**Background**

A field supply group carries water, medical stores and spare parts by truck to outposts with no good road. It wants an uncrewed electric cargo multirotor drone for the last few kilometres. The group has a small workshop with plain machines, and its crews work with hand tools on open, dusty ground.

**Goals**

- Carry 35 kg in boxes of up to 250 × 150 × 150 mm. One person loads them from the side, with nothing more than a screwdriver.
- Hover for 10 minutes with full cargo and a fifth of the charge left.
- Reach a full thrust of at least 1.6 times the loaded weight.
- Let one person swap the batteries, each lift at most 20 kg, or charge them in place.
- Let a person beside the aircraft, or a remote operator, cut all drives without relying on software. A lost control supply must not cut them in flight.
- Let the workshop replace damaged outer covering.

**Constraints**

- Mass ready to fly, without cargo: 125 kg.
- Supply: 88.8 V nominal, to suit the group's chargers. Loaded hover draws at most 25 kW.
- Landing pad, rotors included: 6.5 m wide and 4.5 m long.
- For the truck it comes apart with hand tools, and no piece is longer than 4.2 m.
- It lands fully loaded at up to 0.8 m/s on level ground. It must stay fit to fly after a 3 g landing in which the feet slide freely.
- It works in sun, dust and showers.
- Volume: 20 aircraft a year.
- Cost: a middle-priced working aircraft. Tooling has to pay for itself at this volume.

## Design

**Lift, propellers and battery**

The brief allows 125 kg plus 35 kg of cargo. My sum is higher: about 133 kg of pieces and 13 kg of cable. I therefore size everything for 181 kg, which is 1,776 N, or 444 N on each of four rotors.

Large slow propellers save the most energy. A 1,390 mm disc has 1.52 m², so its ideal hover power is 444^1.5 / √(2 × 1.225 × 1.52) = 4.85 kW. A 1.0 m propeller needs 1.39 times that and costs over a quarter of the endurance. Six rotors of the same size would cut the ideal power by 18%, but two more arms, motors and controllers add about 24 kg and use up the gain. I stay with four.

I plan on 29 N m at 1,900 rpm, or 5.8 kW a shaft and about 25 kW from the batteries. That assumes a propeller at 84% of ideal, which is optimistic. Two 88.8 V, 35 Ah packs hold 6.2 kWh. With a fifth kept back, 6.2 × 0.8 / 25 gives 12 minutes. Each pack weighs 16.5 kg; a single 33 kg pack would break the lifting limit.

Full thrust is 825 N at 2,620 rpm and 55 N m. A smaller geared motor would put gears and oil in the dust, so the propeller bolts straight to a wide, flat outrunner rated at 30 N m and 55 N m peak. At half its diameter, the same air-gap stress would need four times the 25 mm stack. At 36 rpm/V, 2,620 rpm takes 73 V, which leaves room for a sagging pack. Two sealed 6005 bearings, 44 mm apart, carry the shaft.

**Where the rotors stand**

Both pairs sit 1,075 mm from the centre of thrust, one ahead and one behind, so all four share the loaded weight. The front motors stand 999 mm out and the rear ones 2,196 mm. In forward flight only about 190 mm of each rear disc follows in a front disc's track. Four equal arms in a square would put the rear discs fully in that wake.

The price is a long rear arm. It is a bought oval carbon tube, 100 × 54 × 3 mm, of 200 GPa laminate. Taken as an ellipse, it rises 825 × 1,945³ / (3 × 200,000 × 263,000) = 38 mm at full thrust. The same tube in aluminium would rise 110 mm.

Each motor leans 3° about its arm. In hover that gives 444 × sin 3° × 1.47 m = 34 N m of yaw at a front rotor, on top of its 29 N m of reaction torque.

Each arm slides over a 185 mm oval stub and is kept by two M6 screws. Its power plug parts as it is pulled off, so the truck carries a 3.8 m pod and loose arms.

**A pod of flat sheets**

A moulded shell needs large moulds that 20 aircraft a year won't repay. I make the pod a pyramid over a kite-shaped belly, with six flat panels of 0.5 mm 6061, laser-cut and riveted to bent edge strips. A damaged panel is drilled off and replaced. The belly rises 18° toward the tail, and more when the aircraft pitches forward to cruise. The thin skin dents easily, so crews must lift by the arms or legs.

Packs go in the nose and cargo behind the centre, so they balance. Without cargo the centre of gravity moves about 75 mm forward, and the front rotors take some 53% of the weight.

**Twist in the spine**

In full yaw one front rotor pulls 825 N while its partner idles, and the rear pair pulls the other way, just hard enough to cancel the roll. That puts up to 825 N m between two yokes 750 mm apart. Two plates joined only by spacers would rack. I bond an 80 × 40 × 4 mm tube between the 3 mm spine plates and add ten M8 bolts. The tube alone has J = 4 × (76 × 36)² × 4 / 224 = 535,000 mm⁴. It twists 2.5° at 38 MPa of shear, and the plates help.

The yokes, with their stubs, are routed from 7075 plate and bored hollow. Four 12 mm shoulder screws hold each one.

**Legs as springs**

At 3 g a rear foot takes 990 N. With the feet sliding, the leg's root sees 990 × 0.95 m = 940 N m. The 32 × 2 mm tube itself carries most where the root fitting's 200 mm nose ends inside it: 990 × 0.81 m = 800 N m. Its section modulus is 1,330 mm³, so 7075 at this size would stand at 600 MPa, well past yield. A fatter aluminium tube would work, but needs a fatter root fitting and larger openings in the belly. I use 42CrMo4 at 44 HRC for legs and spigots. The spigot's neck, 27.7 mm over a 20 mm bore, sees 940,000 / 1,520 = 618 MPa against a yield near 1,250 MPa.

The front bulkhead leans 23°, so each front leg also pulls it out of its plane, by 2.1 kN at the lowest bolt. A 5 mm doubler spreads that to the flanges. A 7075 plate ties the rear spigots together.

**Making, wiring and putting together**

The bent frame sheets are 5052, laser-cut and then folded. The large ones get their rivet holes after bending, in the pod's jig, because bends vary more than the holes allow. Small odd shapes are sintered PA12, which needs no tool. The motors' hubs, bells and shafts are turned and milled round a bought stator and magnets.

Four 250 A controllers sit on a deck that drops out of the belly. Their fins stand in the air below, each set with a fan: 120 W × 0.4 K/W = 48 K of warming. Phase wires are 25 mm². The rear ones run on top of the spine, clear of the cargo, with nylon guards over the plate edges.

The main contactor latches, so a lost supply can't open it. Turning off the arming switch, pushing the safety pin back in, or a signal to the radio stop receiver each feeds its opening coil, past all software. On the 12 V supply alone, a fault there would leave the switch and the pin dead, and the receiver with its 10 s reserve. All three therefore draw on a 12 V, 0.3 Ah stop battery: 3.6 Wh runs the 1 W receiver for about three hours. The contactor doesn't close until this battery is charged.

The switch and the pin stand on the tail's ridge, 0.3 and 0.4 m from its end, where a person reaches them from behind. The nearest blade passes √(2,196² + 595²) − 695 = 1,580 mm away. A fifth of the way from the mast to the tail, beside the cargo, it would be 980 mm.

The spine is built first, then bulkheads, floor and trays, belly, legs and power deck. Side panels slide on along the rear stubs. Arms, motors and packs come last.

**Against the brief**

- Cargo: met for metal parts, missed for water and medical stores. The clear hatch opening is 376 × 281 mm, with about 200 mm under the spine at the rear strap, and the latches turn with a screwdriver. But the bay is a wedge, and only three boxes of the full size fit within the straps. That is 17 litres, so 35 kg needs goods of 2.1 kg per litre. The bay must be deepened below the belly to hold seven boxes of water (35 / 5.6 = 6.2), or more for medical stores, which adds mass and drag.
- Hover time: 12 minutes estimated, to be tested.
- Hover power: about 25 kW, with no margin. To be tested first, because of the propeller assumption. The cure is lower mass: 25 × (160 / 181)^1.5 = 21 kW, which leaves room for a propeller at 70% of ideal.
- Thrust: met by calculation, 3,300 / 1,776 = 1.86 against 1.6.
- Batteries: met, 16.5 kg each against 20 kg, with a charging socket in the side.
- Stopping: met, by radio and by hand. The switch and the pin are 1.58 m or more from any blade. If the 12 V supply is lost, the drives run on, and all three stops can still cut them, on the stop battery. I try each stop with that supply unplugged before the propellers go on.
- Replaceable covering: met in the workshop. A side panel takes longest, since both its arms must come off and its sealant and its bonds to the tail tip and the mast's block be cut.
- Mass: missed, about 146 kg against 125 kg. At 125 kg, 1.6 × 1,570 / 4 = 628 N of full thrust a rotor is enough, 24% less than now, which takes at most 0.24 × 57 = 14 kg off the motors, spine and cable. Packs of 30 Ah must save another 5 kg (5.3 × 0.8 / 21 still gives 12 minutes), and the rest of the airframe 2 kg plus whatever the deeper bay adds.
- Voltage: met, 88.8 V.
- Pad: met, 5.78 × 3.86 m on 6.5 × 4.5 m.
- Transport: met, 3.8 m against 4.2 m.
- Landing speed: met for the legs only while the rotors carry the weight. The front pair sinks an estimated 36 mm at 3 g, which corresponds to √(3 × 9.81 × 0.036) = 1.0 m/s. With the thrust already cut, it is √(9.81 × 0.036) = 0.6 m/s, short of the 0.8 m/s asked. The autopilot must therefore be set to hold the thrust until its inertial sensors show that the legs have stopped sinking, and then to cut it, or they would throw the aircraft back up. This is to be tested in low hops without cargo.
- 3 g landing: the legs hold by calculation, though the rim of a cross-bolt hole may yield slightly the first time. Small patches of the front bulkhead may take a set, so this is to be tested, and they need a look after every hard landing. If they do take a set, the bulkhead must be thicker or its doublers larger before release.
- Dust and showers: to be tested. The upper seams are sealed, arm openings have rubber boots and the belly drains, but the motors are open.
- Sun: not shown. The pod is closed and painted dark, so I must work out how hot the packs and electronics get in it before release; if too hot, it needs a lighter paint or vents.
- Cost: not costed. The parts, the pod's jig and the arm tubes' mandrel must be priced for 20 aircraft a year before release. No piece that the workshop makes needs a mould.

Two hazards stay open. The long rear arms bend at an estimated 6 Hz and the whole airframe at about 5 Hz, which the autopilot has to filter out. Whether its control stays stable with that filter must be worked out before the first flight; if not, the arms and spine must be stiffer. The avionics mounts may resonate near the rotors' 32 Hz, so I measure that in the first ground run, with the aircraft tied down because that speed lifts it. If they resonate, they must give way to rubber mounts of another stiffness.

To the supply group: the model that follows doesn't have the deeper bay and the lower mass yet, and both hold up the release, as do the open points on sun, cost and the 3 g landing. The test of the stops holds up the first run with propellers, the check of the control's stability the first flight, and the test of the landing control the first flight with cargo.

design.py (build123d, millimetres) builds the pieces and their assembly, and ends with product, the parts list, where each made piece names the folder of its shop programs. Its other words: bodies: what moves as one, the first standing still; joins: how the copies of a body hold; joints: a tree, each at 0 in the pose drawn; cables: drawn only; order: each copy with the way it comes from, and how far; show: about six seconds of the product at work; carries: the load of its use; yearly: how many are made in a year; spec: the ratings, loads, sizes and flows of such a product; drives: what moves each axis; tools: tool points with their payload; balances: it walks, flies, swims or balances. Part 1 of 4:

FILE: design.py
"""Cargo quadrotor: a riveted, faceted pod on four legs, with four oval arms and hanging three-blade rotors.

The nose points to -y; "right" is +x. A place is a Plane; a fastener's place lies under its head, with z pointing out.
"""
import functools
import math
from collections import defaultdict

from build123d import *


AL_6061, AL_6063, AL_5052, AL_7075 = "aluminium 6061-T6", "aluminium 6063-T6", "aluminium 5052-H32", "aluminium 7075-T6"
SHAFT_STEEL, RING_STEEL = "alloy steel 42CrMo4", "mild steel S235"

# ---------------------------------------------------------------- sizes
# Pod: a pyramid over a flat, kite-shaped belly. Stations run from the nose along the belly, heights square to it.
nose_y, nose_z, pod_pitch = -1310, 132, 18
pod_length, corner_station, pod_half_width = 3775, 1040, 635
apex_station, apex_height = 1575, 610
skin_t = 0.5
strip_t, frame_t, light_t, web_t, spine_t = 1.5, 2, 1.5, 3, 3  # each is bent at a radius of its thickness
thin_strip_t = 1  # where a strip only joins two panels, and carries no former or bulkhead
seam_gap, ridge_gap, belly_gap = 5, 1.5, 12  # from a panel's edge to the pod's edge
front_chine_gap, rear_chine_gap = 9, 4  # the same: a hand meets the strip's round bend there, with the cut edge behind it in sealant
rivet_d, rivet_hole, rivet_pitch, first_rivet = 3.2, 3.3, 100, 105  # bent pieces are drilled in the pod's jig, through the skin's holes
seam_line, chine_line, shoulder_line, flange_land = 16, 26, 30, 12  # rivet lines from the edge, and metal beyond them
nose_tip_length, tail_tip_length, tip_blunt, tip_land = 62, 138, 4, 2  # land: the least height of a tip along the chines
apex_block_r, apex_block_depth, mast_d, mast_height = 54, 52, 38, 44
# Angles bonded inside the skin, square to the chine: size, and place along the chine
stiffener_leg, stiffener_wall, stiffener_foot, stiffener_lengths = 15, 1, 70, {"Short": 180, "Middle": 350, "Long": 520}
stiffeners = {"Nose panel right": [("Short", 400), ("Long", 1070)],
              "Nose panel left": [("Short", 400), ("Middle", 620), ("Long", 845), ("Long", 1070)],
              "Side panel right": [*[("Middle", x) for x in range(440, 1300, 210)], ("Short", 1830), ("Short", 2010)],
              "Side panel left": [("Middle", 440), ("Middle", 650), ("Short", 1830), ("Short", 2010)]}
drain_d, drains = 6, [(0, 70), *[(x, u) for x in (-200, 200) for u in (720, 1075, 1705)]]  # uphill of each thing that crosses the belly
clearance = {3: 3.4, 3.5: 3.8, 4: 4.5, 5: 5.5, 6: 6.6, 8: 8.5, 12: 12.5}  # holes for screws
pitches, edge_break = {3: 0.5, 4: 0.7, 5: 0.8, 6: 1, 8: 1.25}, 0.5

# Hatches: corners from the middle of the hinge
battery_hatch_at, battery_hatch_turn = (917, 271), -68.5
battery_hatch_corners = [(-218, 0), (220, 0), (105, -295), (-218, -295)]
battery_latches = [(-150, -272), (75, -272)]
cargo_hatch_along, cargo_hatch_down = 535, 180
cargo_hatch_corners = [(-200, 0), (200, 0), (200, -305), (-200, -305)]
cargo_latches = [(-130, -282), (130, -282)]
hatch_r, hatch_gap, hatch_t, hatch_top = 35, 1.5, 1.2, 1.7
battery_swing, cargo_swing, latch_turn = 180.5, 174.5, 90  # an open hatch lies back on the pod and stays there
doubler_lap, doubler_lip, gasket_w, gasket_t = 22, 12, 4.5, 1.5  # the shut hatch squeezes the foam by a third
hatch_frame_from, hatch_frame_to, hatch_frame_flange = 14, 36, 10  # from the opening's side
hinge_length, hinge_leaf, hinge_t, knuckle_r, knuckles, hinge_pin_d = 297, 16, 1, 1.9, 11, 2
hinge_y, hinge_z = 1, 3  # its axis
latch_head_d, latch_spindle_d, latch_rivet_x, latch_depth, cam_reach, cam_w = 10, 8, 11, 6, 21, 12

# Arms: bought carbon tube, wrapped on a mandrel that holds the bore to 0.05; pitched nose down
arm_a, arm_b, arm_edge_r, arm_wall, arm_play = 50, 27, 19, 3, 0.15  # half-axes, and the radius of the leading and trailing edges
arm_pitch, motor_lean, arm_end = 20, 3, 78  # arm_end: from the motor's axis back to the tube
front_arm = dict(y=185, z=1016, sweep=-47, reach=1465, root=104, lean=-motor_lean, tail=245, lobe=1, t=54, eye=(58, 26), gap=5)  # t: the yoke's thickness
rear_arm = dict(y=935, z=990, sweep=8.5, reach=2220, root=90, lean=motor_lean, tail=-190, lobe=-1, t=58, eye=(43, 30), gap=8)  # eye: a hole across it
root_screws, tip_screws = (140, 165), (14, 58)  # from the tube's ends
boot_lap, boot_t = 6, 1.5  # the rubber that closes an arm's gap, which is its room to bend and roll in the skin's opening
# Each arm slides onto an oval stub of its yoke. The tube's flanks spring over it by stub_grip, so there is no play
stub_length, stub_grip, stub_lead, stub_fillet, stub_half_width = 185, 0.02, 1.5, 8, 47
way_d, way_pitch, bush_wall, bush_length = 25, 29, 1, 30  # the bore for the wires
# Stubs and tail are bored hollow along the neutral axis. The tail's bore ends that far past the arms' crossing
stub_bores, stub_bore_depth, tail_bore_d, tail_bore_past = [(0, 28), (-30, 26)], 180, 30, 10
yoke_collar, yoke_near, yoke_far, yoke_r, yoke_fillet, spine_gap = 14, 13, 31, 3, 9, 40  # near, far: its flanks from the arm's axis
front_tail_bolts, rear_tail_bolts = (225, 255, 385, 415), (760, 790, 840, 870)
fitted_d, fitted_length, fitted_thread, fitted_head, fitted_washer = 12, 50, (10, 16), (18, 8), (24, 13, 2.5)  # ISO 7379 in H7
root_plug_d, root_nose_d, root_socket_length, root_nose, root_plug_length, holder_t = 32, 26, 30, 18, 22, 12
root_ear_t, root_ear_screws = 3, [(way_pitch / 2, y) for y in (-16, 16)]

# Motor mount; z from the arm's axis
plug_length, collar_t, collar_wall, mount_nose, mount_top, mount_bottom = 70, 8, 10, 52, -30, -38
plug_wall, plug_hollow, plug_rib_r, plug_rib_y, plug_fillet = 3, 66, 10, 27.2, 8.5  # two ribs in the hollow take the screws
gusset_t, gusset_height, gusset_length, gusset_thread = 4, 10, 95, 9
phase_plug_size, phase_plug_x, phase_pitch, phase_z, barrel_d = (60, 36, 17), 5, 12, -22, 13
arm_grommet_t, arm_grommet_x, thermistor_y = 5, -145, -27  # in the plug's inner end

# Motor; z from the arm's axis
motor_circle, hub_core_d, hub_lobe_r, hub_lobe_w, hub_fillet, hub_bottom = 80, 66, 43, 24, 11, -105
bearing_bore, bearing_d, bearing_w, bearing_ring_d = 25, 47, 12, 32  # 6005
upper_seat, lower_seat, shoulder_d, pilot_d = -52, -108, 42, 56
dust_gap, dust_lip_top = 0.5, -110  # the carrier closes round the shaft under the lower bearing
shaft_slip, hub_slip, ring_slip, glue_gap = 0.02, 0.04, 0.06, 0.05  # a side
bearing_press, housing_press = 0.01, 0.02  # on the diameter: k5 on the ground shaft, N7 in the warmed hub; C4 leaves play
relief_w, relief_d = 2, 24.4  # the grinding wheel's run-out
carrier_bottom, carrier_rim, carrier_lip, carrier_boss_d, carrier_spokes, carrier_spoke_w = -115, 2.5, 3, 96, 6, 12
stator_id, stator_od, stator_top, stator_stack, stator_slots, coil_head = 206, 248, -88, 25, 54, 11
magnet_count, air_gap, tooth_w, coil_r = 60, 0.6, 6, (stator_id / 2 + 6, stator_od / 2 - 3.5)
lead_x, lead_top, thermistor_at = 107, -68, (-76, -76)  # where the leads leave the winding
thermistor_top, thermistor_plug_size = -76, (7, 7, 9)
ring_od, ring_id, ring_top, ring_bottom, ring_screws = 266, 258, -82, -128, 16
skirt_id, skirt_top = 262, -114  # below the magnets the ring carries no flux, and is thinner
bell_band, bell_spigot, bell_rim, bell_hub_d, bell_bottom, bell_spoke_w = 10, 8, 6, 110, -143, 6
vent_top, vent_from = ring_bottom - 3, 112  # between the spokes the band is open
shaft_flange_d, shaft_flange_t, shaft_circle, shaft_bottom, shaft_hollow, cap_t = 60, 6, 46, -160, (16, 74), 5
prop_hub_d, prop_hub_t, prop_circle, prop_disc_d, prop_disc_t = 100, 32, 75, 92, 4  # the bolt circle
# Blade: radius, chord, pitch angle, thickness, leading edge forward and down
blade_rows = [(30, 34, 30, 18, 15, 8), (60, 42, 35, 18, 17, 6), (100, 72, 36, 16, 26, 6), (160, 100, 30, 13, 36, 7),
              (230, 102, 25, 11, 38, 8), (340, 88, 18, 8, 35, 9), (460, 68, 13, 6, 29, 9), (580, 48, 10, 4, 20, 10),
              (650, 34, 9, 3, 8, 14), (695, 14, 8, 2, -14, 23)]
top_rpm, full_thrust = 2620, 825  # newtons of one rotor, at 55 N m; in loaded hover it gives 440, at 1900 rpm and 29 N m
blade_angles = {"front right": -64, "front left": -20, "rear right": -12, "rear left": 26}

# Legs: they are the landing springs. Legs and spigots are seamless chrome-moly tube in a spring temper
leg_d, leg_below = 32, 17  # leg_below: from the belly to the tube's end
leg_wall, leg_hrc = 2, 44
front_leg_x, rear_leg_x = (600, 1045), (205, 1165)  # at the belly, at the ground
front_leg_bolts, rear_leg_bolts, cross_hole = (25, 85), (70, 130), 5.2
strip_screws, wear_strip = (45, 135), (22, 160, 18, 4)
spigot_bar, spigot_hollow, spigot_d, spigot_end, spigot_flat = 30, 20, 27.7, 15, 14  # spigot_end: beyond the last bolt
spigot_slope, spigot_fillet = 20, 12  # the shoulder that the leg stops on
# A spigot follows its bending moment: it tapers between the bolts' bosses, and is drilled wider beyond the first cross bolt
spigot_taper, spigot_boss, spigot_ramp, spigot_bore, spigot_solid = (28, 22), 18, 8, 24, 12
front_spigot_bolts, rear_spigot_bolts, front_spigot_out, rear_spigot_out = (70, 235, 400), (70, 135, 200), 105, 200
leg_plate_t, leg_plate_half = 5, [(175, 4), (195, 20), (195, 42), (55, 192)]  # it ties the rear spigots to each other and to the spine
leg_plate_bolt_at = (160, 14)  # close to the bulkhead's foot, which passes the rear legs' pull into the belly
# A doubler behind each front spigot spreads the bolts' pull to the bulkhead's flanges; its outer edge follows the side bend
leg_doubler_t, leg_doubler_gap, leg_doubler_edge, leg_doubler_corners = 5, 1, (47, 345), [(310, 295), (470, 100), (490, 22), (570, 22)]
leg_doubler_rivet_points = [(364, 322), (405, 268), (505, 32)]
foot_head, foot_r, foot_shank = 6, 4, 20
foot_cup, foot_drain = (24, 17), 4  # water that gets into a leg gathers in the plug, clear of the steel, and runs out
front_foot_load, rear_foot_load, landing_g = 555, 330, 3  # newtons on a foot with full cargo; the legs spring back from such a landing

# Frame
front_web_back, front_web_top, front_window = 13, 62, [(-440, 85), (440, 85), (120, 540), (-120, 540)]
front_foot_half = 560  # the bulkhead's foot runs out to the leg spigots
rear_web_y, rear_web_lean, rear_web_top, rear_window = 1150, 11.5, 45, [(-75, 62), (75, 62), (0, 132)]
mid_web_y, mid_half_widths, mid_window = 300, (400, 110), [(185, 50), (330, 50), (185, 215)]
spine_top, spine_flange, spine_flange_ends, spine_bolt_x = 1130, 22, (310, 820), 39
spine_ear_from, spine_ear_height = 1040, 15  # the rear flanges reach past the tube's top wall, which takes their side load
spine_tube_ends, spine_tube_z, spine_tube_height, spine_tube_wall, spine_tube_r = (-10, 1105), 1085, 80, 4, 4.5
spine_tube_bolts = (240, 320, 400, 600, 760, 870)
spine_pair_inset, spine_pair_pitch = 25, 50  # two bolts at each end of the tube keep the plates from peeling off its corners
spacer_d, spacer_slip = 16, 0.04
spine_windows, spine_window_d = [(510, 1065), (690, 1065), (940, 1070)], 54
run_x, run_z = 12, 1137  # the rear motors' wires lie on top of the spine, out of the cargo's reach
cable_hangers, cable_hanger_size, cable_hanger_screw_x, cable_hanger_arch = (350, 690, 805), (84, 14, 23), 37, (60, 19)
edge_guards, edge_guard_size = (215, 890), (130, 15, 1)  # where the wires cross the spine plates' cut edges
tail_guard_length = 50  # the same on the rear bulkhead's top, under the leads to the tail
floor_h, floor_half_width, floor_legs, floor_foot = 24, 200, (1725, 2525), 20
floor_ribs, floor_rib_size, floor_rib_pitch = (1850, 2075, 2300), (380, 18, 18), 88
floor_hole_d, floor_hole_rows, floor_window = 64, (1790, 1920, 2020, 2130, 2230), (320, 210, 0, 2440)  # the window lies behind the cargo stop
hanger_reach, hanger_drop, hanger_plate_size = 22, 10, (110, 30, 4)  # reach: from the mid bulkhead to the screws that hang it
hanger_tab_w = 70  # the spine plates' tabs that take those screws
cargo_stop_height = 80
strap_w, strap_t, cargo_straps, strap_span = 25, 1.2, (1815, 2030), 320
former_station, former_half_width, former_height, former_top = 686, 398, 70, 250
tray_h, tray_lip, ramp_angle, ramp_length, ramp_shelf = 12, 18, 28, 112, 16  # the packs slide in over the ramp, from the hatch's sill
pack_size, pack_stations, pack_socket, pack_button = (330, 178, 140), (783, 966), (-45, 50), (15, 55)
deck_station, deck_size, deck_lap = 1370, (580, 480), 22
deck_rib_size, deck_rib_pitch = (520, 18, 30), 80
rail_leg, rail_wall, rail_line, rail_end, rail_rivet_count = 20, 1.5, 12, 12, 7  # two angles under the belly hang the deck on the bulkheads
avionics_z, avionics_size, damper_d, damper_h, damper_grid = 820, (300, 190), 15, 15, (276, 166)
board_size, board_t, board_corner, board_hole, board_grid, board_lift, board_at = (84, 56), 1.6, 3, 3.2, (76, 48), 6, (85, 50)
board_plugs = {"supply": (-24, 20), "switch": (-8, 20), "pin": (8, 20), "autopilot": (24, 20),
               "stop": (-25, -23), "contactor": (-9, -21), "precharge": (12, -21), "charger": (25, -23), "battery": (-17, 0)}
box_size, box_wall, box_floor, box_at, lid_t = (256, 64, 38), 3, 16, (0, 112), 2
bar_size, bar_y, lug_pitch, bar_ways, bar_screw_x = (226, 22, 8), 4, 24, 8, 105
lug_t, lug_w, lug_offset, lug_d, lug_height, lug_washer = 4, 18, 17, 16, 30, (16, 8.4, 0.5)

# Ridge and belly fittings
antenna_d, antenna_top_d, antenna_height, stud_d, stud_length = 38, 32, 55, 12, 42
stud_nut, mast_nut_top = (18, 6), 12  # across flats and high
ridge_fittings = {"switch": 1960, "pin": 1860, "antenna": 960}  # from the apex; the first two are reached from behind, clear of the blades
saddle_d, saddle_height, saddle_wall, saddle_skirt = 28, 5, 1.6, (40, 24)  # skirt: along the ridge, and down each side
wedge_depth, wedge_length, ridge_notch = 30, 36, (18, 15)
pin_d, pin_depth, pin_seat, pin_grip_d, pin_away = 6, 30, 6, 12, 420
lanyard_d, lanyard_eye, tag_size, tag_hole, tag_down = 1.5, 12, (115, 32, 1), 4, 60
whip_places, whip_d, whip_length = [(-545, 1125), (340, 1200), (340, 1560)], 15, 205  # the two on the right
ground_socket_at, ground_plug_height = (310, 80), 36
socket_flange, socket_body, socket_grid = (76, 48, 3), (46, 28, 36), (62, 34)

# Bought electric units: size, screw, screw grid, and plugs (x, y, diameter)
units = {
    "Speed controller": ((80, 170, 28), 4, (66, 154), dict(plus=(-22, 30, 14), minus=(-22, 55, 14), signal=(-22, -10, 8), phases=(10, -40, 26))),
    "Fuse block": ((200, 56, 36), 4, (184, 40), dict(pack1=(-60, -8, 18), pack2=(30, -8, 18), ground=(65, -8, 14), out=(-15, -8, 20),
                                                   aux1=(-70, 18, 7), aux2=(-45, 18, 7), aux3=(45, 18, 7), aux4=(70, 18, 7))),
    "Feed fuse block": ((220, 52, 36), 4, (204, 36), dict(feed=(0, 0, 20), out1=(85, -8, 14), out2=(-85, -8, 14), out3=(45, 8, 14), out4=(-45, 8, 14))),
    "Charge relay": ((50, 50, 36), 4, (36, 36), dict(feed=(12, 11, 14), out=(12, -11, 14), coil=(-12, 0, 8))),
    "Contactor": ((80, 66, 62), 4, (66, 50), dict(feed=(-14, 0, 20), out=(14, 0, 20), coil=(0, 22, 8), bypass=(0, -22, 8))),
    "Current sensor": ((70, 44, 28), 4, (56, 30), dict(feed=(-20, 0, 20), out=(20, 0, 20), signal=(0, 14, 7))),
    "Precharge unit": ((50, 60, 24), 4, (36, 46), dict(feed=(0, -16, 8), out=(-12, 0, 8), coil=(0, 16, 8))),
    "Converter 12 V": ((80, 46, 20), 4, (66, 32), dict(plus=(-24, 0, 7), minus=(-10, 0, 7), out1=(10, 0, 8), out2=(24, 0, 8))),
    "Converter 5 V": ((80, 46, 20), 4, (66, 32), dict(plus=(-24, 0, 7), minus=(-10, 0, 7), out1=(18, 0, 8))),
    "Rangefinder": ((50, 44, 26), 4, (38, 32), dict(signal=(0, 0, 8))),
    "Autopilot": ((110, 56, 28), 3, (100, 46), {name: (-42 + 14 * (k % 7), 16 - 16 * (k // 7), 8) for k, name in enumerate(
        ["gnss1", "gnss2", "radio1", "radio2", "computer", "board", "range", "esc1", "esc2", "esc3", "esc4", "sensor", "supply1", "supply2",
         "pack1", "pack2", "charger"])}),
    "Mission computer": ((90, 62, 30), 3, (80, 52), dict(supply=(20, -15, 8), link=(-20, 15, 8))),
    "Positioning receiver": ((50, 36, 14), 3, (42, 28), dict(coax=(-10, 0, 8), link=(10, 0, 8))),
    "Radio": ((50, 30, 14), 3, (42, 22), dict(coax=(-10, 0, 8), link=(10, 0, 8))),
    "Stop receiver": ((70, 36, 20), 3, (62, 28), dict(coax=(20, 0, 8), link=(0, -8, 8))),
    "Stop battery": ((60, 26, 20), 3, (52, 18), dict(out=(-24, 0, 8))),
}
plug_height, plug_grip, lens_d = 6, 0.04, 24
fin_field, fin_t, fin_count = (60, 130, 25), 1.5, 11  # with its fan 0.4 K/W: a controller's 120 W in hover warm it by 50 K
fan_size, fan_grid, fan_socket_y, fan_socket_d = (60, 60, 25), (50, 50), 77, 8
deck_units = [("Speed controller", 218, -112, 0), ("Speed controller", -218, -112, 180), ("Speed controller", 218, 112, 0),
              ("Speed controller", -218, 112, 180), ("Fuse block", 0, -178, 0), ("Charge relay", 138, -178, 0), ("Contactor", -115, -65, 0),
              ("Current sensor", 45, -62, 0), ("Precharge unit", 135, -75, 0), ("Feed fuse block", 0, 46, 0), ("Converter 12 V", 115, 180, 0),
              ("Converter 5 V", -130, 180, 0), ("Converter 5 V", -45, 180, 0), ("Rangefinder", 35, 180, 0)]
tray_units = [("Autopilot", 0, -42, 0), ("Mission computer", -85, 42, 0), ("Positioning receiver", 0, 68, 0),
              ("Positioning receiver", 0, 22, 0), ("Radio", -100, -45, 0), ("Radio", 100, -45, 0), ("Stop receiver", 100, -5, 0),
              ("Stop battery", 92, -77, 0)]
phase_d, dc_d, pack_d, main_d, signal_d, fan_lead_d = 10, 10, 13, 15, 4, 3  # 25, 25, 50 and 70 mm2 silicone wire; signal and coax


# ---------------------------------------------------------------- places
def sin(degrees):
    return math.sin(math.radians(degrees))


def cos(degrees):
    return math.cos(math.radians(degrees))


def tan(degrees):
    return math.tan(math.radians(degrees))


def on(place, x=0, y=0, z=0, turn=(0, 0, 0)):
    """A place given in another place's coordinates."""
    return Plane(place.location * Location((x, y, z), turn))


def under(place, x=0, y=0, z=0):
    """The same, facing the other way."""
    return on(place, x, y, z, (180, 0, 0))


def across(v):
    """The same point or direction on the aircraft's other side."""
    return Vector(-v.X, v.Y, v.Z)


def twin(place):
    """Where the mirror image of a piece stands; the piece is mirrored about its own YZ plane."""
    return Plane(across(place.origin), x_dir=-across(place.x_dir), z_dir=across(place.z_dir))


def both(spots):
    return [*spots, *map(twin, spots)]


def facet(a, b, c):
    return Plane(a, x_dir=b - a, z_dir=(b - a).cross(c - a))


def flat(place, point):
    return tuple(place.to_local_coords(point))[:2]


def pierce(point, way, plane):
    """Where a line meets a plane."""
    return point + way * ((plane.origin - point).dot(plane.z_dir) / way.dot(plane.z_dir))


def grid(w, h):
    return [(i * w / 2, j * h / 2) for i in (-1, 1) for j in (-1, 1)]


def ring(d, count, start=0):
    return [(d / 2 * cos(start + 360 * k / count), d / 2 * sin(start + 360 * k / count)) for k in range(count)]


POD = on(Plane.XY, 0, nose_y, nose_z, (pod_pitch, 0, 0))
nose, tail, apex, corner = (on(POD, *p).origin for p in (
    (0, 0, 0), (0, pod_length, 0), (0, apex_station, apex_height), (pod_half_width, corner_station, 0)))
NOSE, SIDE, BELLY = facet(nose, corner, apex), facet(corner, tail, apex), under(POD)
RIDGE = Plane(apex, x_dir=(1, 0, 0), z_dir=Vector(1, 0, 0).cross(tail - apex))
APEX = Plane(apex, x_dir=(1, 0, 0), z_dir=(0, 0, 1))
FACETS = [BELLY, *both([NOSE, SIDE])]
strip_depth = skin_t + strip_t


class Seam:
    """An edge of the pod from a to b, with its angle strip and its two rivet rows.

    first, second: the corners next to a and b on each facet; the first facet lies left of the edge, seen from outside.
    """

    def __init__(self, a, b, first, second, ends, lines, t):
        self.length, self.ends, self.lines, self.t, self.depth = (b - a).length, ends, lines, t, skin_t + t
        self.facets = [facet(a, b, first[0]), facet(b, a, second[0])]
        self.angle = self.facets[0].z_dir.get_angle(self.facets[1].z_dir)
        self.setback = (2 * t + skin_t) * tan(self.angle / 2)
        self.mitres = [min(tan((n[k] - p).get_angle(q - p) / 2) for n in (first, second)) for k, p, q in ((0, a, b), (1, b, a))]
        self.place = self.facets[0].offset(-self.depth)
        room = [max(end + 10, (max(lines) + 8) / mitre) for end, mitre in zip(ends, self.mitres)]
        self.stations = [s for s in range(first_rivet, int(self.length - room[1]), rivet_pitch) if s > room[0]]

    def rivet(self, side, s):
        return on(self.facets[side], self.length - s if side else s, self.lines[side])

    def row(self, side, skip=()):
        return [self.rivet(side, s) for s in self.stations if s not in skip]

    def outline(self, side):
        """A flange, mitred against its neighbours: along the edge, and outward from the bend."""
        width, halves = self.lines[side] + flange_land, []
        for end, mitre in zip(self.ends, self.mitres):
            slant = [(end, end * mitre - 1), ((width + 1) / mitre, width)] if end * mitre < width else [(end, width)]
            halves.append([(end, self.setback), *slant])
        return [(s, d - self.setback) for s, d in halves[0] + [(self.length - s, d) for s, d in halves[1][::-1]]]


nose_seam = Seam(nose, apex, [across(corner)] * 2, [corner] * 2, (70, 75), (seam_line, seam_line), thin_strip_t)
ridge_seam = Seam(apex, tail, [across(corner)] * 2, [corner] * 2, (75, 150), (seam_line, seam_line), thin_strip_t)
shoulder = Seam(apex, corner, [tail] * 2, [nose] * 2, (75, 55), (shoulder_line, seam_line), strip_t)
front_chine = Seam(nose, corner, [apex] * 2, [across(corner), tail], (100, 50), (chine_line, chine_line), strip_t)
rear_chine = Seam(corner, tail, [apex] * 2, [nose, across(corner)], (60, 150), (chine_line, chine_line), thin_strip_t)

BATTERY_HATCH = on(NOSE, *battery_hatch_at, 0, (0, 0, battery_hatch_turn))
CARGO_HATCH = twin(on(facet(apex, tail, corner).reverse(), cargo_hatch_along, -cargo_hatch_down))
hatch_frame_z, knuckle = hatch_top - hatch_t - light_t, hinge_length / knuckles
SOCKET = on(SIDE, *ground_socket_at)
socket_screws = [on(SOCKET, x, y, socket_flange[2]) for x, y in grid(*socket_grid)]
WHIPS = [under(POD, x, u) for x, u in whip_places]
FITTINGS = {name: on(RIDGE, 0, s, saddle_height) for name, s in ridge_fittings.items()}
MAST = APEX.offset(mast_height)
PIN = FITTINGS["pin"].offset(pin_seat)
TAG = on(on(ridge_seam.facets[0], ridge_fittings["pin"] - 45, tag_down, hatch_top + 9, (0, 0, 90)), turn=(0, 4, 0))
GROUND_PLUG, SUPPLY_PLUG = SOCKET.offset(socket_flange[2]), on(Plane.XY, 2250, -560)


def hinge_rivets(hatch, moving):
    """Those of the two leaves take turns, so that their heads pass each other when the hatch lies back."""
    xs = [knuckle * (k - knuckles // 2) for k in range(not moving, knuckles, 2)]
    return [on(hatch, x, hinge_y - 11, hatch_top + hinge_t) if moving else on(hatch, x, hinge_y + 10, hinge_t) for x in xs]


def latch_rivets(hatch, latches):
    return [on(hatch, x + side * latch_rivet_x, y, hatch_top) for x, y in latches for side in (-1, 1)]


def yoke_place(arm):
    return on(Plane.XY, 0, arm["y"], arm["z"])


def tube_place(arm, s=0):
    """On the right arm, s from the centre line: x outward, y along the oval toward the trailing edge."""
    return on(on(yoke_place(arm), turn=(0, 0, arm["sweep"])), s, turn=(arm_pitch + arm["lean"], 0, 0))


def motor_place(arm):
    return on(tube_place(arm, arm["reach"]), turn=(-arm_pitch, 0, 0))


def left_hand(place):
    """The same place on the left arm, with x still outward."""
    return on(twin(place), turn=(0, 0, 180))


def root_screw_spots(tube):
    return [on(tube, s, 0, arm_b) for s in root_screws]


def stub_place(arm, s=stub_length):
    """On the right stub, s from the tube's inner end: x along the oval toward the wires, z outward."""
    tube = tube_place(arm, arm["root"] + s)
    return Plane(tube.origin, x_dir=tube.y_dir * arm["lobe"], z_dir=tube.x_dir)


def tip_screw_spots(motor):
    tube = on(motor, turn=(arm_pitch, 0, 0))
    return [spot for s in tip_screws for spot in (on(tube, -arm_end - s, 0, arm_b), under(tube, -arm_end - s, 0, -arm_b))]


oval_half_width = (arm_a - arm_edge_r) * cos(arm_pitch) + arm_edge_r
collar_x, plate_z = -arm_end + collar_t / 2, (mount_top + mount_bottom) / 2
gusset_screws = [(collar_x, 0), (collar_x + 30, plate_z), (collar_x + 75, plate_z)]
phase_ways = [(y, y * tan(arm_pitch) - 3) for y in (-phase_pitch, 0, phase_pitch)]
thermistor_way = (thermistor_y, thermistor_y * tan(arm_pitch))
phase_plug_screws = [(phase_plug_x, side * (phase_plug_size[1] / 2 + 5)) for side in (-1, 1)]

# Bulkheads: x across, y up, z forward
SHOULDER = facet(Vector(0, corner.Y, corner.Z), corner, apex)
FRONT_WEB = SHOULDER.offset(-front_web_back - web_t)
rear_web_station = (rear_web_y - nose_y) / cos(pod_pitch)
REAR_WEB = on(Plane(on(POD, 0, rear_web_station).origin), turn=(90 + rear_web_lean, 0, 0))
LEG_PLATE = REAR_WEB.offset(-leg_plate_t)
LEG_DOUBLERS = [FRONT_WEB.offset(-leg_doubler_t), on(FRONT_WEB, turn=(0, 180, 0))]
MID_WEB = on(Plane(on(POD, 0, (mid_web_y - nose_y) / cos(pod_pitch)).origin), turn=(90, 0, 0))
SPINE = Plane((spine_gap / 2, 0, 0), x_dir=(0, 1, 0), z_dir=(1, 0, 0))
FORMER = on(POD, 0, former_station + frame_t, 0, (90, 0, 0))
FLOOR, TRAY = on(POD, 0, 0, floor_h), on(POD, 0, 0, tray_h)
DECK = on(POD, 0, deck_station, skin_t - light_t)
AVIONICS = on(MID_WEB, 0, avionics_z - MID_WEB.origin.Z, light_t + damper_h)
BOARD = on(AVIONICS, *board_at, light_t + board_lift)
BOX = on(DECK, *box_at, light_t)
splice_station = rear_web_station - 26


def web_point(web, x, level, z=0):
    """The point of a bulkhead at that x which lies in the plane `level`."""
    return pierce(on(web, x, 0, z).origin, web.y_dir, level)


def level(z):
    return Plane.XY.offset(z)


class Leg:
    """A right leg. It lies along its bulkhead, `offset` from the sheet's back, and ends on the ground."""

    def __init__(self, web, offset, grip, xs, bolts, cross_bolts, spigot_out):
        top, foot = web_point(web, xs[0], BELLY, offset), web_point(web, xs[1], Plane.XY, offset)
        up = (top - foot).normalized()
        self.spigot = Plane(top - up * leg_below, x_dir=web.z_dir * -math.copysign(1, offset), z_dir=up)
        outward = self.spigot.y_dir * math.copysign(1, self.spigot.y_dir.Z)
        self.tube = Plane(self.spigot.origin, x_dir=-outward, z_dir=up)
        heel = (leg_d / 2 - foot_r) * math.sqrt(1 - up.Z ** 2) + foot_r
        self.length = (self.tube.origin.Z - heel) / up.Z - (foot_head - foot_r)
        self.spigot_in, self.spigot_out, self.cross_bolts = bolts[-1] + spigot_end, spigot_out, cross_bolts
        self.bolts, self.bore_end = bolts, -cross_bolts[0] - spigot_solid
        self.cross_holes = [on(Plane.XY, 0, spigot_d / 2, -z, (-90, 0, 0)) for z in cross_bolts]
        self.threads = [on(Plane.XY, spigot_flat, 0, z, (0, 90, 0)) for z in bolts]
        self.web_bolts = [on(self.spigot, spigot_flat + grip, 0, z, (0, 90, 0)) for z in bolts]


front_leg = Leg(FRONT_WEB, web_t + spigot_flat, web_t + leg_doubler_t, front_leg_x, front_spigot_bolts, front_leg_bolts, front_spigot_out)
rear_leg = Leg(REAR_WEB, -leg_plate_t - spigot_flat, web_t + leg_plate_t, rear_leg_x, rear_spigot_bolts, rear_leg_bolts, rear_spigot_out)

# Rivets and bolts of the frame
at_leg = (925, 945)  # shoulder rivets that pass the front legs' pull into the side
at_arm, on_web = (205, 305), (405, 505, 605, 705, 805, 905, *at_leg)  # shoulder rivets left out, and those that take the bulkhead
former_rivet = 805
shoulder_web_rivets = both([shoulder.rivet(0, s) for s in on_web])
former_rivets = both([front_chine.rivet(1, former_rivet)])
rail_x, rail_from, rail_to = (deck_size[0] + deck_lap) / 2, corner_station + 2, round(flat(POD, MID_WEB.origin)[1]) - 16
rail_rivets = [both([under(POD, rail_x, rail_from + (rail_to - rail_from) * k / (rail_rivet_count - 1), -rail_wall)]) for k in range(rail_rivet_count)]
corner_rivets = both([under(POD, x, rail_from) for x in (450, 475, 525, 550)])  # they pass the front legs' pull on the bulkhead into the belly
pack_rivets = both([under(POD, x, rail_from) for x in (50, 150)])  # the same for the battery tray's pull
front_foot_rivets = [under(POD, x, rail_from) for x in range(-500, 501, 100) if abs(abs(x) - rail_x) > rail_leg] + corner_rivets + pack_rivets
leg_doubler_rivets = both([on(FRONT_WEB, x, y, web_t) for x, y in leg_doubler_rivet_points])
mid_foot_rivets = [under(POD, x, rail_to) for x in range(-350, 351, 100)]
splice_rivets = [[under(POD, x, splice_station + du) for x in range(-180, 181, 72)] for du in (-9, 9)]
rear_side_rivets = [Plane(pierce(on(REAR_WEB, 0, y, 17).origin, Vector(1, 0, 0), SIDE), z_dir=SIDE.z_dir) for y in range(70, 251, 45)]
floor_rivets = both([under(POD, floor_half_width + 12, u) for u in range(floor_legs[0] + 15, floor_legs[1], 110)])
floor_rib_rivets = [[on(FLOOR, k * floor_rib_pitch, u, light_t) for k in range(-2, 3)] for u in floor_ribs]
deck_rib_rivets = [under(DECK, k * deck_rib_pitch) for k in range(-3, 4)]
floor_tab_rivets = [[Plane(web_point(web, x, FLOOR.offset(18), z), z_dir=web.z_dir * way) for x in xs] for web, z, way, xs in (
    (MID_WEB, -light_t, -1, range(-180, 181, 60)), (REAR_WEB, web_t + light_t, 1, (-90, 0, 90)))]
tray_tab_rivets = [[Plane(web_point(web, x, TRAY.offset(18), z), z_dir=web.z_dir * way) for x in range(-135, 136, 45)]
                   for web, z, way in ((FORMER, -frame_t, -1), (FRONT_WEB, web_t + frame_t, 1))]
tail_bolts = [on(SPINE, y, arm["z"], spine_t) for arm, ys in ((front_arm, front_tail_bolts), (rear_arm, rear_tail_bolts)) for y in ys]
spine_spacers = [(y, spine_tube_z) for y in spine_tube_bolts] + [
    (end + way * spine_pair_inset, spine_tube_z + row * spine_pair_pitch / 2) for end, way in zip(spine_tube_ends, (1, -1)) for row in (-1, 1)]
spacer_bolts = [on(SPINE, y, z, spine_t) for y, z in spine_spacers]
spine_end_bolts = [both([Plane(web_point(web, spine_bolt_x, level(z), depth), z_dir=web.z_dir * way) for z in zs])
                   for web, depth, way, zs in ((FRONT_WEB, web_t, 1, (1064, 1100)), (REAR_WEB, -leg_plate_t, -1, (1050, 1105)))]
leg_plate_bolts = both([under(LEG_PLATE, *leg_plate_bolt_at)])
hanger_z = front_arm["z"] - front_arm["t"] / 2 - hanger_drop
hanger_grip = light_t + hanger_plate_size[2]
HANGER_PLATE = on(level(hanger_z - hanger_grip), 0, mid_web_y - 2 * light_t - hanger_plate_size[1] / 2)
hanger_screws = both([under(level(hanger_z - hanger_grip), spine_bolt_x, mid_web_y - hanger_reach)])
cable_hanger_screws = [under(level(spine_top - spine_t), cable_hanger_screw_x, y) for y in cable_hangers]
EDGE_GUARDS = both([under(SPINE, y, spine_tube_z + spine_tube_height / 2 + edge_guard_size[2], spine_t + edge_guard_size[2])
                    for y in edge_guards])
TAIL_GUARD = under(REAR_WEB, 0, flat(REAR_WEB, web_point(REAR_WEB, 0, RIDGE))[1] - rear_web_top + edge_guard_size[2], web_t + edge_guard_size[2])
damper_screws = [under(AVIONICS, x, y, -damper_h - light_t) for x, y in grid(*damper_grid)]


def border(w, h, nx, ny):
    """Points evenly spaced along the four sides of a rectangle, clear of its corners."""
    along = lambda size, n: [(size - 60) * (k / (n - 1) - 0.5) for k in range(n)]
    return [(x, s * h / 2) for x in along(w, nx) for s in (-1, 1)] + [(s * w / 2, y) for y in along(h, ny) for s in (-1, 1)]


deck_screws = [under(DECK, x, y) for x, y in border(deck_size[0] - deck_lap, deck_size[1] - deck_lap, 4, 3)]
deck_rivets = [under(POD, x, deck_station + y) for x, y in border(deck_size[0] + deck_lap, deck_size[1] + deck_lap, 5, 0)]
box_screws = grid(box_size[0] - 12, box_size[1] - 12)
box_feet = grid(6 * lug_pitch, box_size[1] - 14)
bar_screws = [(x, bar_y) for x in (-bar_screw_x, bar_screw_x)]
lug_xs = [lug_pitch * (k - (bar_ways - 1) / 2) for k in range(bar_ways)]
UNIT_PLACES = defaultdict(list)
for sheet, listed in ((DECK, deck_units), (AVIONICS, tray_units)):
    for unit, x, y, turn in listed:
        UNIT_PLACES[unit].append(on(sheet, x, y, light_t, (0, 0, turn)))


def unit_screws(listed):
    return [under(place, x, y, -light_t) for unit in dict.fromkeys(u[0] for u in listed)
            for place in UNIT_PLACES[unit] for x, y in grid(*units[unit][2])]


# ---------------------------------------------------------------- features
LOW, HIGH = (Align.CENTER, Align.CENTER, Align.MIN), (Align.CENTER, Align.CENTER, Align.MAX)


def local(place, spots):
    return [place.location.inverse() * spot.location for spot in spots]


def holes(place, spots, d, depth=6):
    """Holes for the fasteners at `spots`, in the piece that stands at `place`."""
    with Locations(*[at * Pos(0, 0, 0.5) for at in local(place, spots)]):
        Cylinder(d / 2, depth + 0.5, align=HIGH, mode=Mode.SUBTRACT)


def bores(points, d, top, depth):
    """Holes down from z = top."""
    with Locations(*[(x, y, top) for x, y in points]):
        Cylinder(d / 2, depth, align=HIGH, mode=Mode.SUBTRACT)


def tapped(spots, d, depth):
    """Blind threads into the faces at `spots`, in the piece's own coordinates; the core hole runs three pitches on."""
    holes(Plane.XY, spots, d, depth)
    holes(Plane.XY, spots, d - pitches[d], depth + 3 * pitches[d])


def round_part(d, z0, z1, mode=Mode.ADD):
    with Locations((0, 0, min(z0, z1))):
        Cylinder(d / 2, abs(z1 - z0), align=LOW, mode=mode)


def block(size, x=0, y=0, z=0, r=0, mode=Mode.ADD):
    with BuildSketch(Plane.XY.offset(z)) as plan:
        with Locations((x, y)):
            RectangleRounded(size[0], size[1], r) if r else Rectangle(size[0], size[1])
    extrude(plan.sketch, size[2], mode=mode)


def prism(points, t, plane=Plane.XY, r=0, mode=Mode.ADD):
    with BuildSketch(plane) as plan:
        Polygon(*points, align=None)
        if r:
            fillet(plan.vertices(), r)
    extrude(plan.sketch, t, dir=plane.z_dir, mode=mode)


def turned(profile):
    """A body of revolution about z from its (radius, z) corners."""
    with BuildSketch(Plane.XZ) as half:
        Polygon(*profile, align=None)
    revolve(half.sketch, Axis.Z)


def oval(inside=0, swell=0):
    """The arm's section of four tangent arcs, or an outline that far inside it; `swell` raises the flanks alone."""
    a, b, r = arm_a - inside, arm_b - inside + swell, arm_edge_r - inside
    flank_r = (a ** 2 + b ** 2 - 2 * a * r) / (2 * (b - r))
    x, y = (a - r) * flank_r / (flank_r - r), r * (flank_r - b) / (flank_r - r)
    with BuildSketch() as section:
        with BuildLine():
            for s in (1, -1):
                ThreePointArc((s * x, -s * y), (s * a, 0), (s * x, s * y))
                ThreePointArc((s * x, s * y), (0, s * b), (-s * x, s * y))
        make_face()
    return section.sketch


def meet(one, other):
    """Where two lines cross; a line is (outward direction x, y, distance from the origin, ...)."""
    det = one[0] * other[1] - one[1] * other[0]
    return (one[2] * other[1] - one[1] * other[2]) / det, (one[0] * other[2] - one[2] * other[0]) / det


def at_x(line, x):
    return meet(line, (1, 0, x))


def at_y(line, y):
    return meet(line, (0, 1, y))


def inset(points, gaps):
    """A convex outline with each side moved in by its gap."""
    sides = list(zip(points, points[1:] + points[:1]))
    hand = math.copysign(1, sum(a[0] * b[1] - a[1] * b[0] for a, b in sides))
    lines = []
    for (a, b), gap in zip(sides, gaps if isinstance(gaps, (list, tuple)) else [gaps] * len(sides)):
        nx, ny = hand * (b[1] - a[1]) / math.dist(a, b), hand * (a[0] - b[0]) / math.dist(a, b)
        lines.append((nx, ny, nx * a[0] + ny * a[1] - gap))
    return [meet(lines[k - 1], lines[k]) for k in range(len(lines))]


def bend_line(place, wall, t, way):
    """Where a sheet must start to bend up (way 1) or down (-1) to lie against `wall`, and by how much."""
    point = place.to_local_coords(wall.origin)
    normal = place.to_local_coords(wall.origin + wall.z_dir) - point
    slope, angle = math.hypot(normal.X, normal.Y), math.degrees(math.acos(-way * normal.Z))
    distance = (normal.dot(point) - normal.Z * t * (way < 0)) / slope - 2 * t * tan(angle / 2)
    return normal.X / slope, normal.Y / slope, distance, way * angle


def fold(a, b, angle, t, flange, sheet=Plane.XY):
    """A bend along a-b and the flange left of it: its width, or its outline from a. Gives the flange's plane."""
    start, end, length = on(sheet, *a).origin, on(sheet, *b).origin, math.dist(a, b)
    edge, centre = Plane(start, x_dir=end - start, z_dir=sheet.z_dir), 2 * t if angle > 0 else -t
    with BuildSketch(on(edge, turn=(90, 0, 0))) as cut:
        Rectangle(length, t, align=Align.MIN)
    revolve(cut.sketch, Axis(on(edge, z=centre).origin, edge.x_dir * math.copysign(1, angle)), abs(angle))
    leaf = on(on(edge, z=centre, turn=(angle, 0, 0)), z=-centre)
    prism(flange if isinstance(flange, list) else [(0, 0), (length, 0), (length, flange), (0, flange)], t, leaf)
    return leaf


def fold_pair(a, b, angle, t, flange):
    """The same flange on the right and on the left."""
    return fold(a, b, angle, t, flange), fold((-b[0], b[1]), (-a[0], a[1]), angle, t, flange)


def symmetric(half):
    return [*half, *[(-x, y) for x, y in half[::-1] if x]]


def opening(place, t, section, a, b):
    """The oval that a tube of half-axes a, b along section's z needs in a sheet that it passes aslant."""
    centre, p, q = (Vector(flat(place, pierce(on(section, x, y).origin, section.z_dir, place.offset(t / 2))))
                    for x, y in ((0, 0), (a, 0), (0, b)))
    p, q = p - centre, q - centre
    turn = math.degrees(math.atan2(2 * p.dot(q), p.dot(p) - q.dot(q))) / 2
    major, minor = p * cos(turn) + q * sin(turn), q * cos(turn) - p * sin(turn)
    with BuildSketch() as hole:
        with Locations(centre):
            Ellipse(major.length, minor.length, rotation=math.degrees(math.atan2(major.Y, major.X)))
    extrude(hole.sketch, t, mode=Mode.SUBTRACT)


def arm_trace(place, arm, gap, notch=False):
    """Where the right arm, `gap` larger all round, passes the plane `place`. A notch runs on from there, level, to the shoulder."""
    with BuildPart(mode=Mode.PRIVATE) as room:
        with BuildSketch(stub_place(arm)):
            add(oval(-gap))
        extrude(amount=2 * stub_length, both=True)
    with BuildSketch(mode=Mode.PRIVATE) as trace:
        add(place.to_local_coords(room.part.intersect(Face.make_rect(2 * pod_length, 2 * pod_length, place)).faces()[0]))
        if notch:
            edge = on(shoulder.facets[0], 0, seam_gap - (gap <= arm["gap"]))
            heights = [level(arm["z"] + hand * (arm_b - 2 + gap)) for hand in (1, -1)]
            middle = pierce(tube_place(arm).origin, tube_place(arm).x_dir, place)
            corners = [pierce(point, edge.x_dir, height) for point, row in ((edge.origin, heights), (middle, heights[::-1])) for height in row]
            Polygon(*[flat(place, p) for p in corners], align=None)
    return trace.sketch


def arm_opening(place, t, arm, notch=False):
    extrude(arm_trace(place.offset(t / 2), arm, arm["gap"], notch), t, dir=(0, 0, 1), mode=Mode.SUBTRACT)


def angle_bar(length, leg, wall):
    """A stock angle along x, with its corner on the axis."""
    with BuildPart() as part:
        prism([(0, 0), (leg, 0), (leg, wall), (wall, wall), (wall, leg), (0, leg)], length, Plane.YZ.offset(-length / 2))
    return part.part


def window(place, at, points, r, depth=6):
    """A cut-out whose corners are given at the place `at`."""
    prism(points, depth, Plane(local(place, [at])[0]).offset(-depth / 2), r, Mode.SUBTRACT)


def rectangle(w, h, x=0, y=0):
    return [(x - w / 2, y - h / 2), (x + w / 2, y - h / 2), (x + w / 2, y + h / 2), (x - w / 2, y + h / 2)]


def mirrored(part):
    with BuildPart() as image:
        add(part)
        mirror(about=Plane.YZ, mode=Mode.REPLACE)
    return image.part


# ---------------------------------------------------------------- skin
NOSE_PANEL, SIDE_PANEL = NOSE.offset(-skin_t), SIDE.offset(-skin_t)


def panel(place, corners, gaps):
    prism(inset([flat(place, p) for p in corners], gaps), skin_t, r=1.5)


beside_fittings = [s for s in ridge_seam.stations if any(abs(s - y) < 30 for y in ridge_fittings.values())]
nose_panel_rivets = {"Seam rivet": nose_seam.row(1), "Skin rivet": shoulder.row(1) + front_chine.row(0)}
side_panel_rivets = {"Seam rivet": ridge_seam.row(1, skip=beside_fittings) + rear_chine.row(0), "Skin rivet": shoulder.row(0, skip=at_arm + on_web)}


def nose_panel():
    panel(NOSE_PANEL, [nose, corner, apex], [front_chine_gap, seam_gap, seam_gap])
    opening(NOSE_PANEL, skin_t, APEX, mast_d / 2 + 1.5, mast_d / 2 + 1.5)
    holes(NOSE_PANEL, sum(nose_panel_rivets.values(), []), rivet_hole)


def make_nose_panel_right():
    with BuildPart() as part:
        nose_panel()
        window(NOSE_PANEL, BATTERY_HATCH, battery_hatch_corners, hatch_r)
        holes(NOSE_PANEL, hinge_rivets(BATTERY_HATCH, False), rivet_hole)
    return part.part


def make_nose_panel_left():
    with BuildPart() as part:
        nose_panel()
        mirror(about=Plane.YZ, mode=Mode.REPLACE)
    return part.part

def side_panel():
    panel(SIDE_PANEL, [corner, tail, apex], [rear_chine_gap, ridge_gap, seam_gap])
    opening(SIDE_PANEL, skin_t, APEX, mast_d / 2 + 1.5, mast_d / 2 + 1.5)
    arm_opening(SIDE_PANEL, skin_t, rear_arm)
    arm_opening(SIDE_PANEL, skin_t, front_arm, notch=True)  # the panel slides on along the rear stub; under the boot
    for s in ridge_fittings.values():
        window(SIDE_PANEL, on(ridge_seam.facets[1], ridge_seam.length - s), rectangle(saddle_skirt[0] + 1, 2 * saddle_skirt[1] + 3), 2)
    holes(SIDE_PANEL, sum(side_panel_rivets.values(), []) + shoulder_web_rivets[:len(on_web)] + rear_side_rivets, rivet_hole)


def make_side_panel_right():
    with BuildPart() as part:
        side_panel()
        window(SIDE_PANEL, SOCKET, rectangle(socket_body[0] + 1, socket_body[1] + 1), 3)
        holes(SIDE_PANEL, socket_screws, clearance[4])
    return part.part


def make_side_panel_left():
    with BuildPart() as part:
        side_panel()
        mirror(about=Plane.YZ, mode=Mode.REPLACE)
        window(twin(SIDE_PANEL), CARGO_HATCH, cargo_hatch_corners, hatch_r)
        holes(twin(SIDE_PANEL), hinge_rivets(CARGO_HATCH, False), rivet_hole)
    return part.part


chine_rivets = {"Seam rivet": rear_chine.row(1), "Skin rivet": front_chine.row(1, skip=[former_rivet])}


def belly_rivets(front):
    return [s for s in both(sum(chine_rivets.values(), [])) if (flat(POD, s.origin)[1] < splice_station) == front]


def belly(front):
    # The belly before or behind its splice on the rear bulkhead
    half = pod_half_width * (pod_length - splice_station) / (pod_length - corner_station)
    if front:
        points = symmetric([(0, 0), (pod_half_width, corner_station), (half, splice_station)])
        gaps = [belly_gap, belly_gap - 3, 0.5, belly_gap - 3, belly_gap]
    else:
        points, gaps = symmetric([(0, pod_length), (half, splice_station)]), [belly_gap - 3, 0.5, belly_gap - 3]
    prism(inset(points, gaps), skin_t, r=1.5)


def make_belly_panel():
    with BuildPart() as part:
        belly(True)
        for leg in both([front_leg.spigot]):
            x, u = flat(POD, pierce(leg.origin, leg.z_dir, POD))
            out = Vector(flat(POD, leg.origin)) - Vector(x, u)
            slot = on(POD, x, u, 0, (0, 0, math.degrees(math.atan2(out.Y, out.X))))
            window(POD, slot, rectangle(130, leg_d + 5, 32), leg_d / 2)
        window(POD, DECK, rectangle(*deck_size), 12)
        holes(POD, belly_rivets(True) + former_rivets + front_foot_rivets + mid_foot_rivets + splice_rivets[0]
              + floor_rivets + deck_rivets + sum(rail_rivets, []), rivet_hole)
        bores(drains, drain_d, skin_t, skin_t)
        holes(POD, WHIPS, clearance[6])
    return part.part


def make_tail_belly_panel():
    with BuildPart() as part:
        belly(False)
        for leg in both([rear_leg.spigot]):
            opening(POD, skin_t, leg, leg_d / 2 + 1.5, leg_d / 2 + 1.5)
        holes(POD, belly_rivets(False) + splice_rivets[1], rivet_hole)
    return part.part


def boot(arm):
    """Rubber, bonded on the skin; its inner edge hugs the arm."""
    with BuildPart() as part:
        extrude(arm_trace(SIDE, arm, arm["gap"] + boot_lap, arm is front_arm), boot_t, dir=(0, 0, 1))
        extrude(arm_trace(SIDE.offset(boot_t / 2), arm, 0), boot_t, dir=(0, 0, 1), mode=Mode.SUBTRACT)
        split(bisect_by=Plane(local(SIDE, [on(shoulder.facets[0], 0, seam_gap, 0, (-90, 0, 0))])[0]))
    return part.part


def make_front_boot():
    return boot(front_arm)


def make_rear_boot():
    return boot(rear_arm)


def make_short_stiffener():
    return angle_bar(stiffener_lengths["Short"], stiffener_leg, stiffener_wall)


def make_middle_stiffener():
    return angle_bar(stiffener_lengths["Middle"], stiffener_leg, stiffener_wall)


def make_long_stiffener():
    return angle_bar(stiffener_lengths["Long"], stiffener_leg, stiffener_wall)


rail_length = rail_to - rail_from + 2 * rail_end
RAIL = on(under(POD, rail_x + rail_line, (rail_from + rail_to) / 2), turn=(0, 0, 90))
rail_holes = [Plane(at) for at in local(RAIL, [pair[0] for pair in rail_rivets])]


def make_belly_rail():
    with BuildPart() as part:
        add(angle_bar(rail_length, rail_leg, rail_wall))
        holes(Plane.XY, rail_holes, rivet_hole)
    return part.part


def strip(seam, skip=((), ())):
    """An angle strip: it lies under both panels and shows as the pale line between them."""
    prism([(s, d + seam.setback) for s, d in seam.outline(0)], seam.t)
    end = seam.length - seam.ends[1]
    fold((end, seam.setback), (seam.ends[0], seam.setback), -seam.angle, seam.t, [(end - s, d) for s, d in seam.outline(1)])
    holes(seam.place, seam.row(0, skip[0]) + seam.row(1, skip[1]), rivet_hole, depth=3)


def make_nose_strip():
    with BuildPart() as part:
        strip(nose_seam)
    return part.part


def make_ridge_strip():
    with BuildPart() as part:
        strip(ridge_seam, (beside_fittings, beside_fittings))
        for s in ridge_fittings.values():  # for the studs of the ridge fittings
            for face, x in zip(ridge_seam.facets, (s, ridge_seam.length - s)):
                window(ridge_seam.place, on(face, x), rectangle(ridge_notch[0], 2 * ridge_notch[1]), 0, depth=16)
    return part.part


def make_shoulder_strip_right():
    with BuildPart() as part:
        strip(shoulder, (at_arm, ()))
        holes(shoulder.place, [shoulder.rivet(0, s) for s in at_leg], rivet_hole, depth=3)
        arm_opening(shoulder.place, strip_t, front_arm)
    return part.part


def make_shoulder_strip_left():
    return mirrored(make_shoulder_strip_right())


def make_front_chine():
    with BuildPart() as part:
        strip(front_chine)
    return part.part


def make_rear_chine():
    with BuildPart() as part:
        strip(rear_chine)
    return part.part


def fit_inside(place, depth=skin_t):
    """Trims the piece at `place` to the inside of the skin."""
    for face in local(place, [f.offset(-depth) for f in FACETS]):
        split(bisect_by=Plane(face), keep=Keep.BOTTOM)


def blunt_sides(place, chine):
    """Cuts a tip back from both chines to where it is tip_land high."""
    slope = 180 - chine.angle
    back = (skin_t + tip_land) / tan(slope) + skin_t / sin(slope)
    for side in local(place, both([on(chine.facets[1], 0, back, 0, (-90, 0, 0))])):
        split(bisect_by=Plane(side))


TAIL_TIP = on(POD, 0, pod_length)


def make_nose_tip():
    with BuildPart() as part:
        block((200, nose_tip_length - 3 * tip_blunt, 100), y=(nose_tip_length + 3 * tip_blunt) / 2)
        fit_inside(POD)
        blunt_sides(POD, front_chine)
    return part.part


def make_tail_tip():
    with BuildPart() as part:
        block((200, tail_tip_length - 5 * tip_blunt, 100), y=-(tail_tip_length + 5 * tip_blunt) / 2)
        fit_inside(TAIL_TIP)
        blunt_sides(TAIL_TIP, rear_chine)
    return part.part


def make_apex_block():
    with BuildPart() as part:
        round_part(2 * apex_block_r, -apex_block_depth, 5)
        fit_inside(APEX)
        round_part(mast_d, -apex_block_depth, mast_height)
        round_part(30, -apex_block_depth, mast_nut_top - stud_nut[1], Mode.SUBTRACT)  # the pocket above it keeps the nut
        with BuildSketch(Plane.XY.offset(mast_nut_top)):
            RegularPolygon(stud_nut[0] / 2 + 0.25, 6, major_radius=False)
        extrude(amount=-stud_nut[1], mode=Mode.SUBTRACT)
        round_part(clearance[12], 0, mast_height, Mode.SUBTRACT)
    return part.part


def make_ridge_saddle():
    with BuildPart() as part:
        lean, (length, width) = ridge_seam.angle / 2, saddle_skirt
        side = lambda down, out: (down * cos(lean) + out * sin(lean), out * cos(lean) - down * sin(lean))
        crest = lambda out: (0, out / cos(lean))
        section = Plane.XZ.offset(-length / 2)
        prism(symmetric([crest(saddle_wall - skin_t), side(width, saddle_wall - skin_t), side(width, -skin_t), (0, -saddle_d)]), length, section)
        round_part(saddle_d, -saddle_d, saddle_height)
        prism(symmetric([crest(-skin_t), side(3 * width, -skin_t)]), length, section, mode=Mode.SUBTRACT)
        round_part(clearance[12], -saddle_d, saddle_height, Mode.SUBTRACT)
    return part.part


def make_ridge_wedge():
    with BuildPart() as part:
        block((36, wedge_length, wedge_depth - 13), z=-wedge_depth)
        fit_inside(on(RIDGE, 0, ridge_fittings["pin"]), ridge_seam.depth)
        round_part(clearance[12], -wedge_depth, 0, Mode.SUBTRACT)
    return part.part


# ---------------------------------------------------------------- hatches
def frame_round(corners, outside, inside, t):
    prism(inset(corners, -outside), t, r=hatch_r + outside)
    prism(inset(corners, inside), t, r=hatch_r - inside, mode=Mode.SUBTRACT)


def hatch(corners, latches):
    with BuildPart() as part:
        prism(inset(corners, hatch_gap), hatch_t, r=hatch_r - hatch_gap)
        holes(Plane.XY, hinge_rivets(Plane.XY, True), rivet_hole)
        latch_holes(latches, hatch_t)
    return part.part


def latch_holes(latches, t):
    bores(latches, latch_head_d + 0.6, t, t)
    holes(Plane.XY, latch_rivets(Plane.XY, latches), rivet_hole)


def hatch_frame(corners, latches):
    """Bonded under the hatch; its flanges press the sheet evenly onto the gasket."""
    inner = inset(corners, hatch_frame_to)[::-1]
    with BuildPart() as part:
        prism(inset(corners, hatch_frame_from), light_t, r=hatch_r - hatch_frame_from)
        prism(inner, light_t, r=6, mode=Mode.SUBTRACT)
        for a, b in zip(map(Vector, inner), map(Vector, inner[1:] + inner[:1])):
            relief = (b - a).normalized() * 22
            fold(tuple(a + relief)[:2], tuple(b - relief)[:2], -90, light_t, hatch_frame_flange)
        latch_holes(latches, light_t)
    return part.part


def doubler(corners):
    with BuildPart() as part:
        frame_round(corners, doubler_lap, doubler_lip, strip_t)
        prism(rectangle(hinge_length, 2 * doubler_lip, 0, -doubler_lip - hatch_gap - gasket_w), strip_t, r=3, mode=Mode.SUBTRACT)  # for the hatch's rivets
        holes(Plane.XY.offset(-strip_depth), hinge_rivets(Plane.XY, False), rivet_hole)
    return part.part


def gasket(corners):
    with BuildPart() as part:
        frame_round(corners, -hatch_gap, hatch_gap + gasket_w, gasket_t)
    return part.part


def make_battery_hatch():
    return hatch(battery_hatch_corners, battery_latches)


def make_cargo_hatch():
    return hatch(cargo_hatch_corners, cargo_latches)


def make_battery_hatch_frame():
    return hatch_frame(battery_hatch_corners, battery_latches)


def make_cargo_hatch_frame():
    return hatch_frame(cargo_hatch_corners, cargo_latches)


def make_battery_doubler():
    return doubler(battery_hatch_corners)


def make_cargo_doubler():
    return doubler(cargo_hatch_corners)


def make_battery_gasket():
    return gasket(battery_hatch_corners)


def make_cargo_gasket():
    return gasket(cargo_hatch_corners)
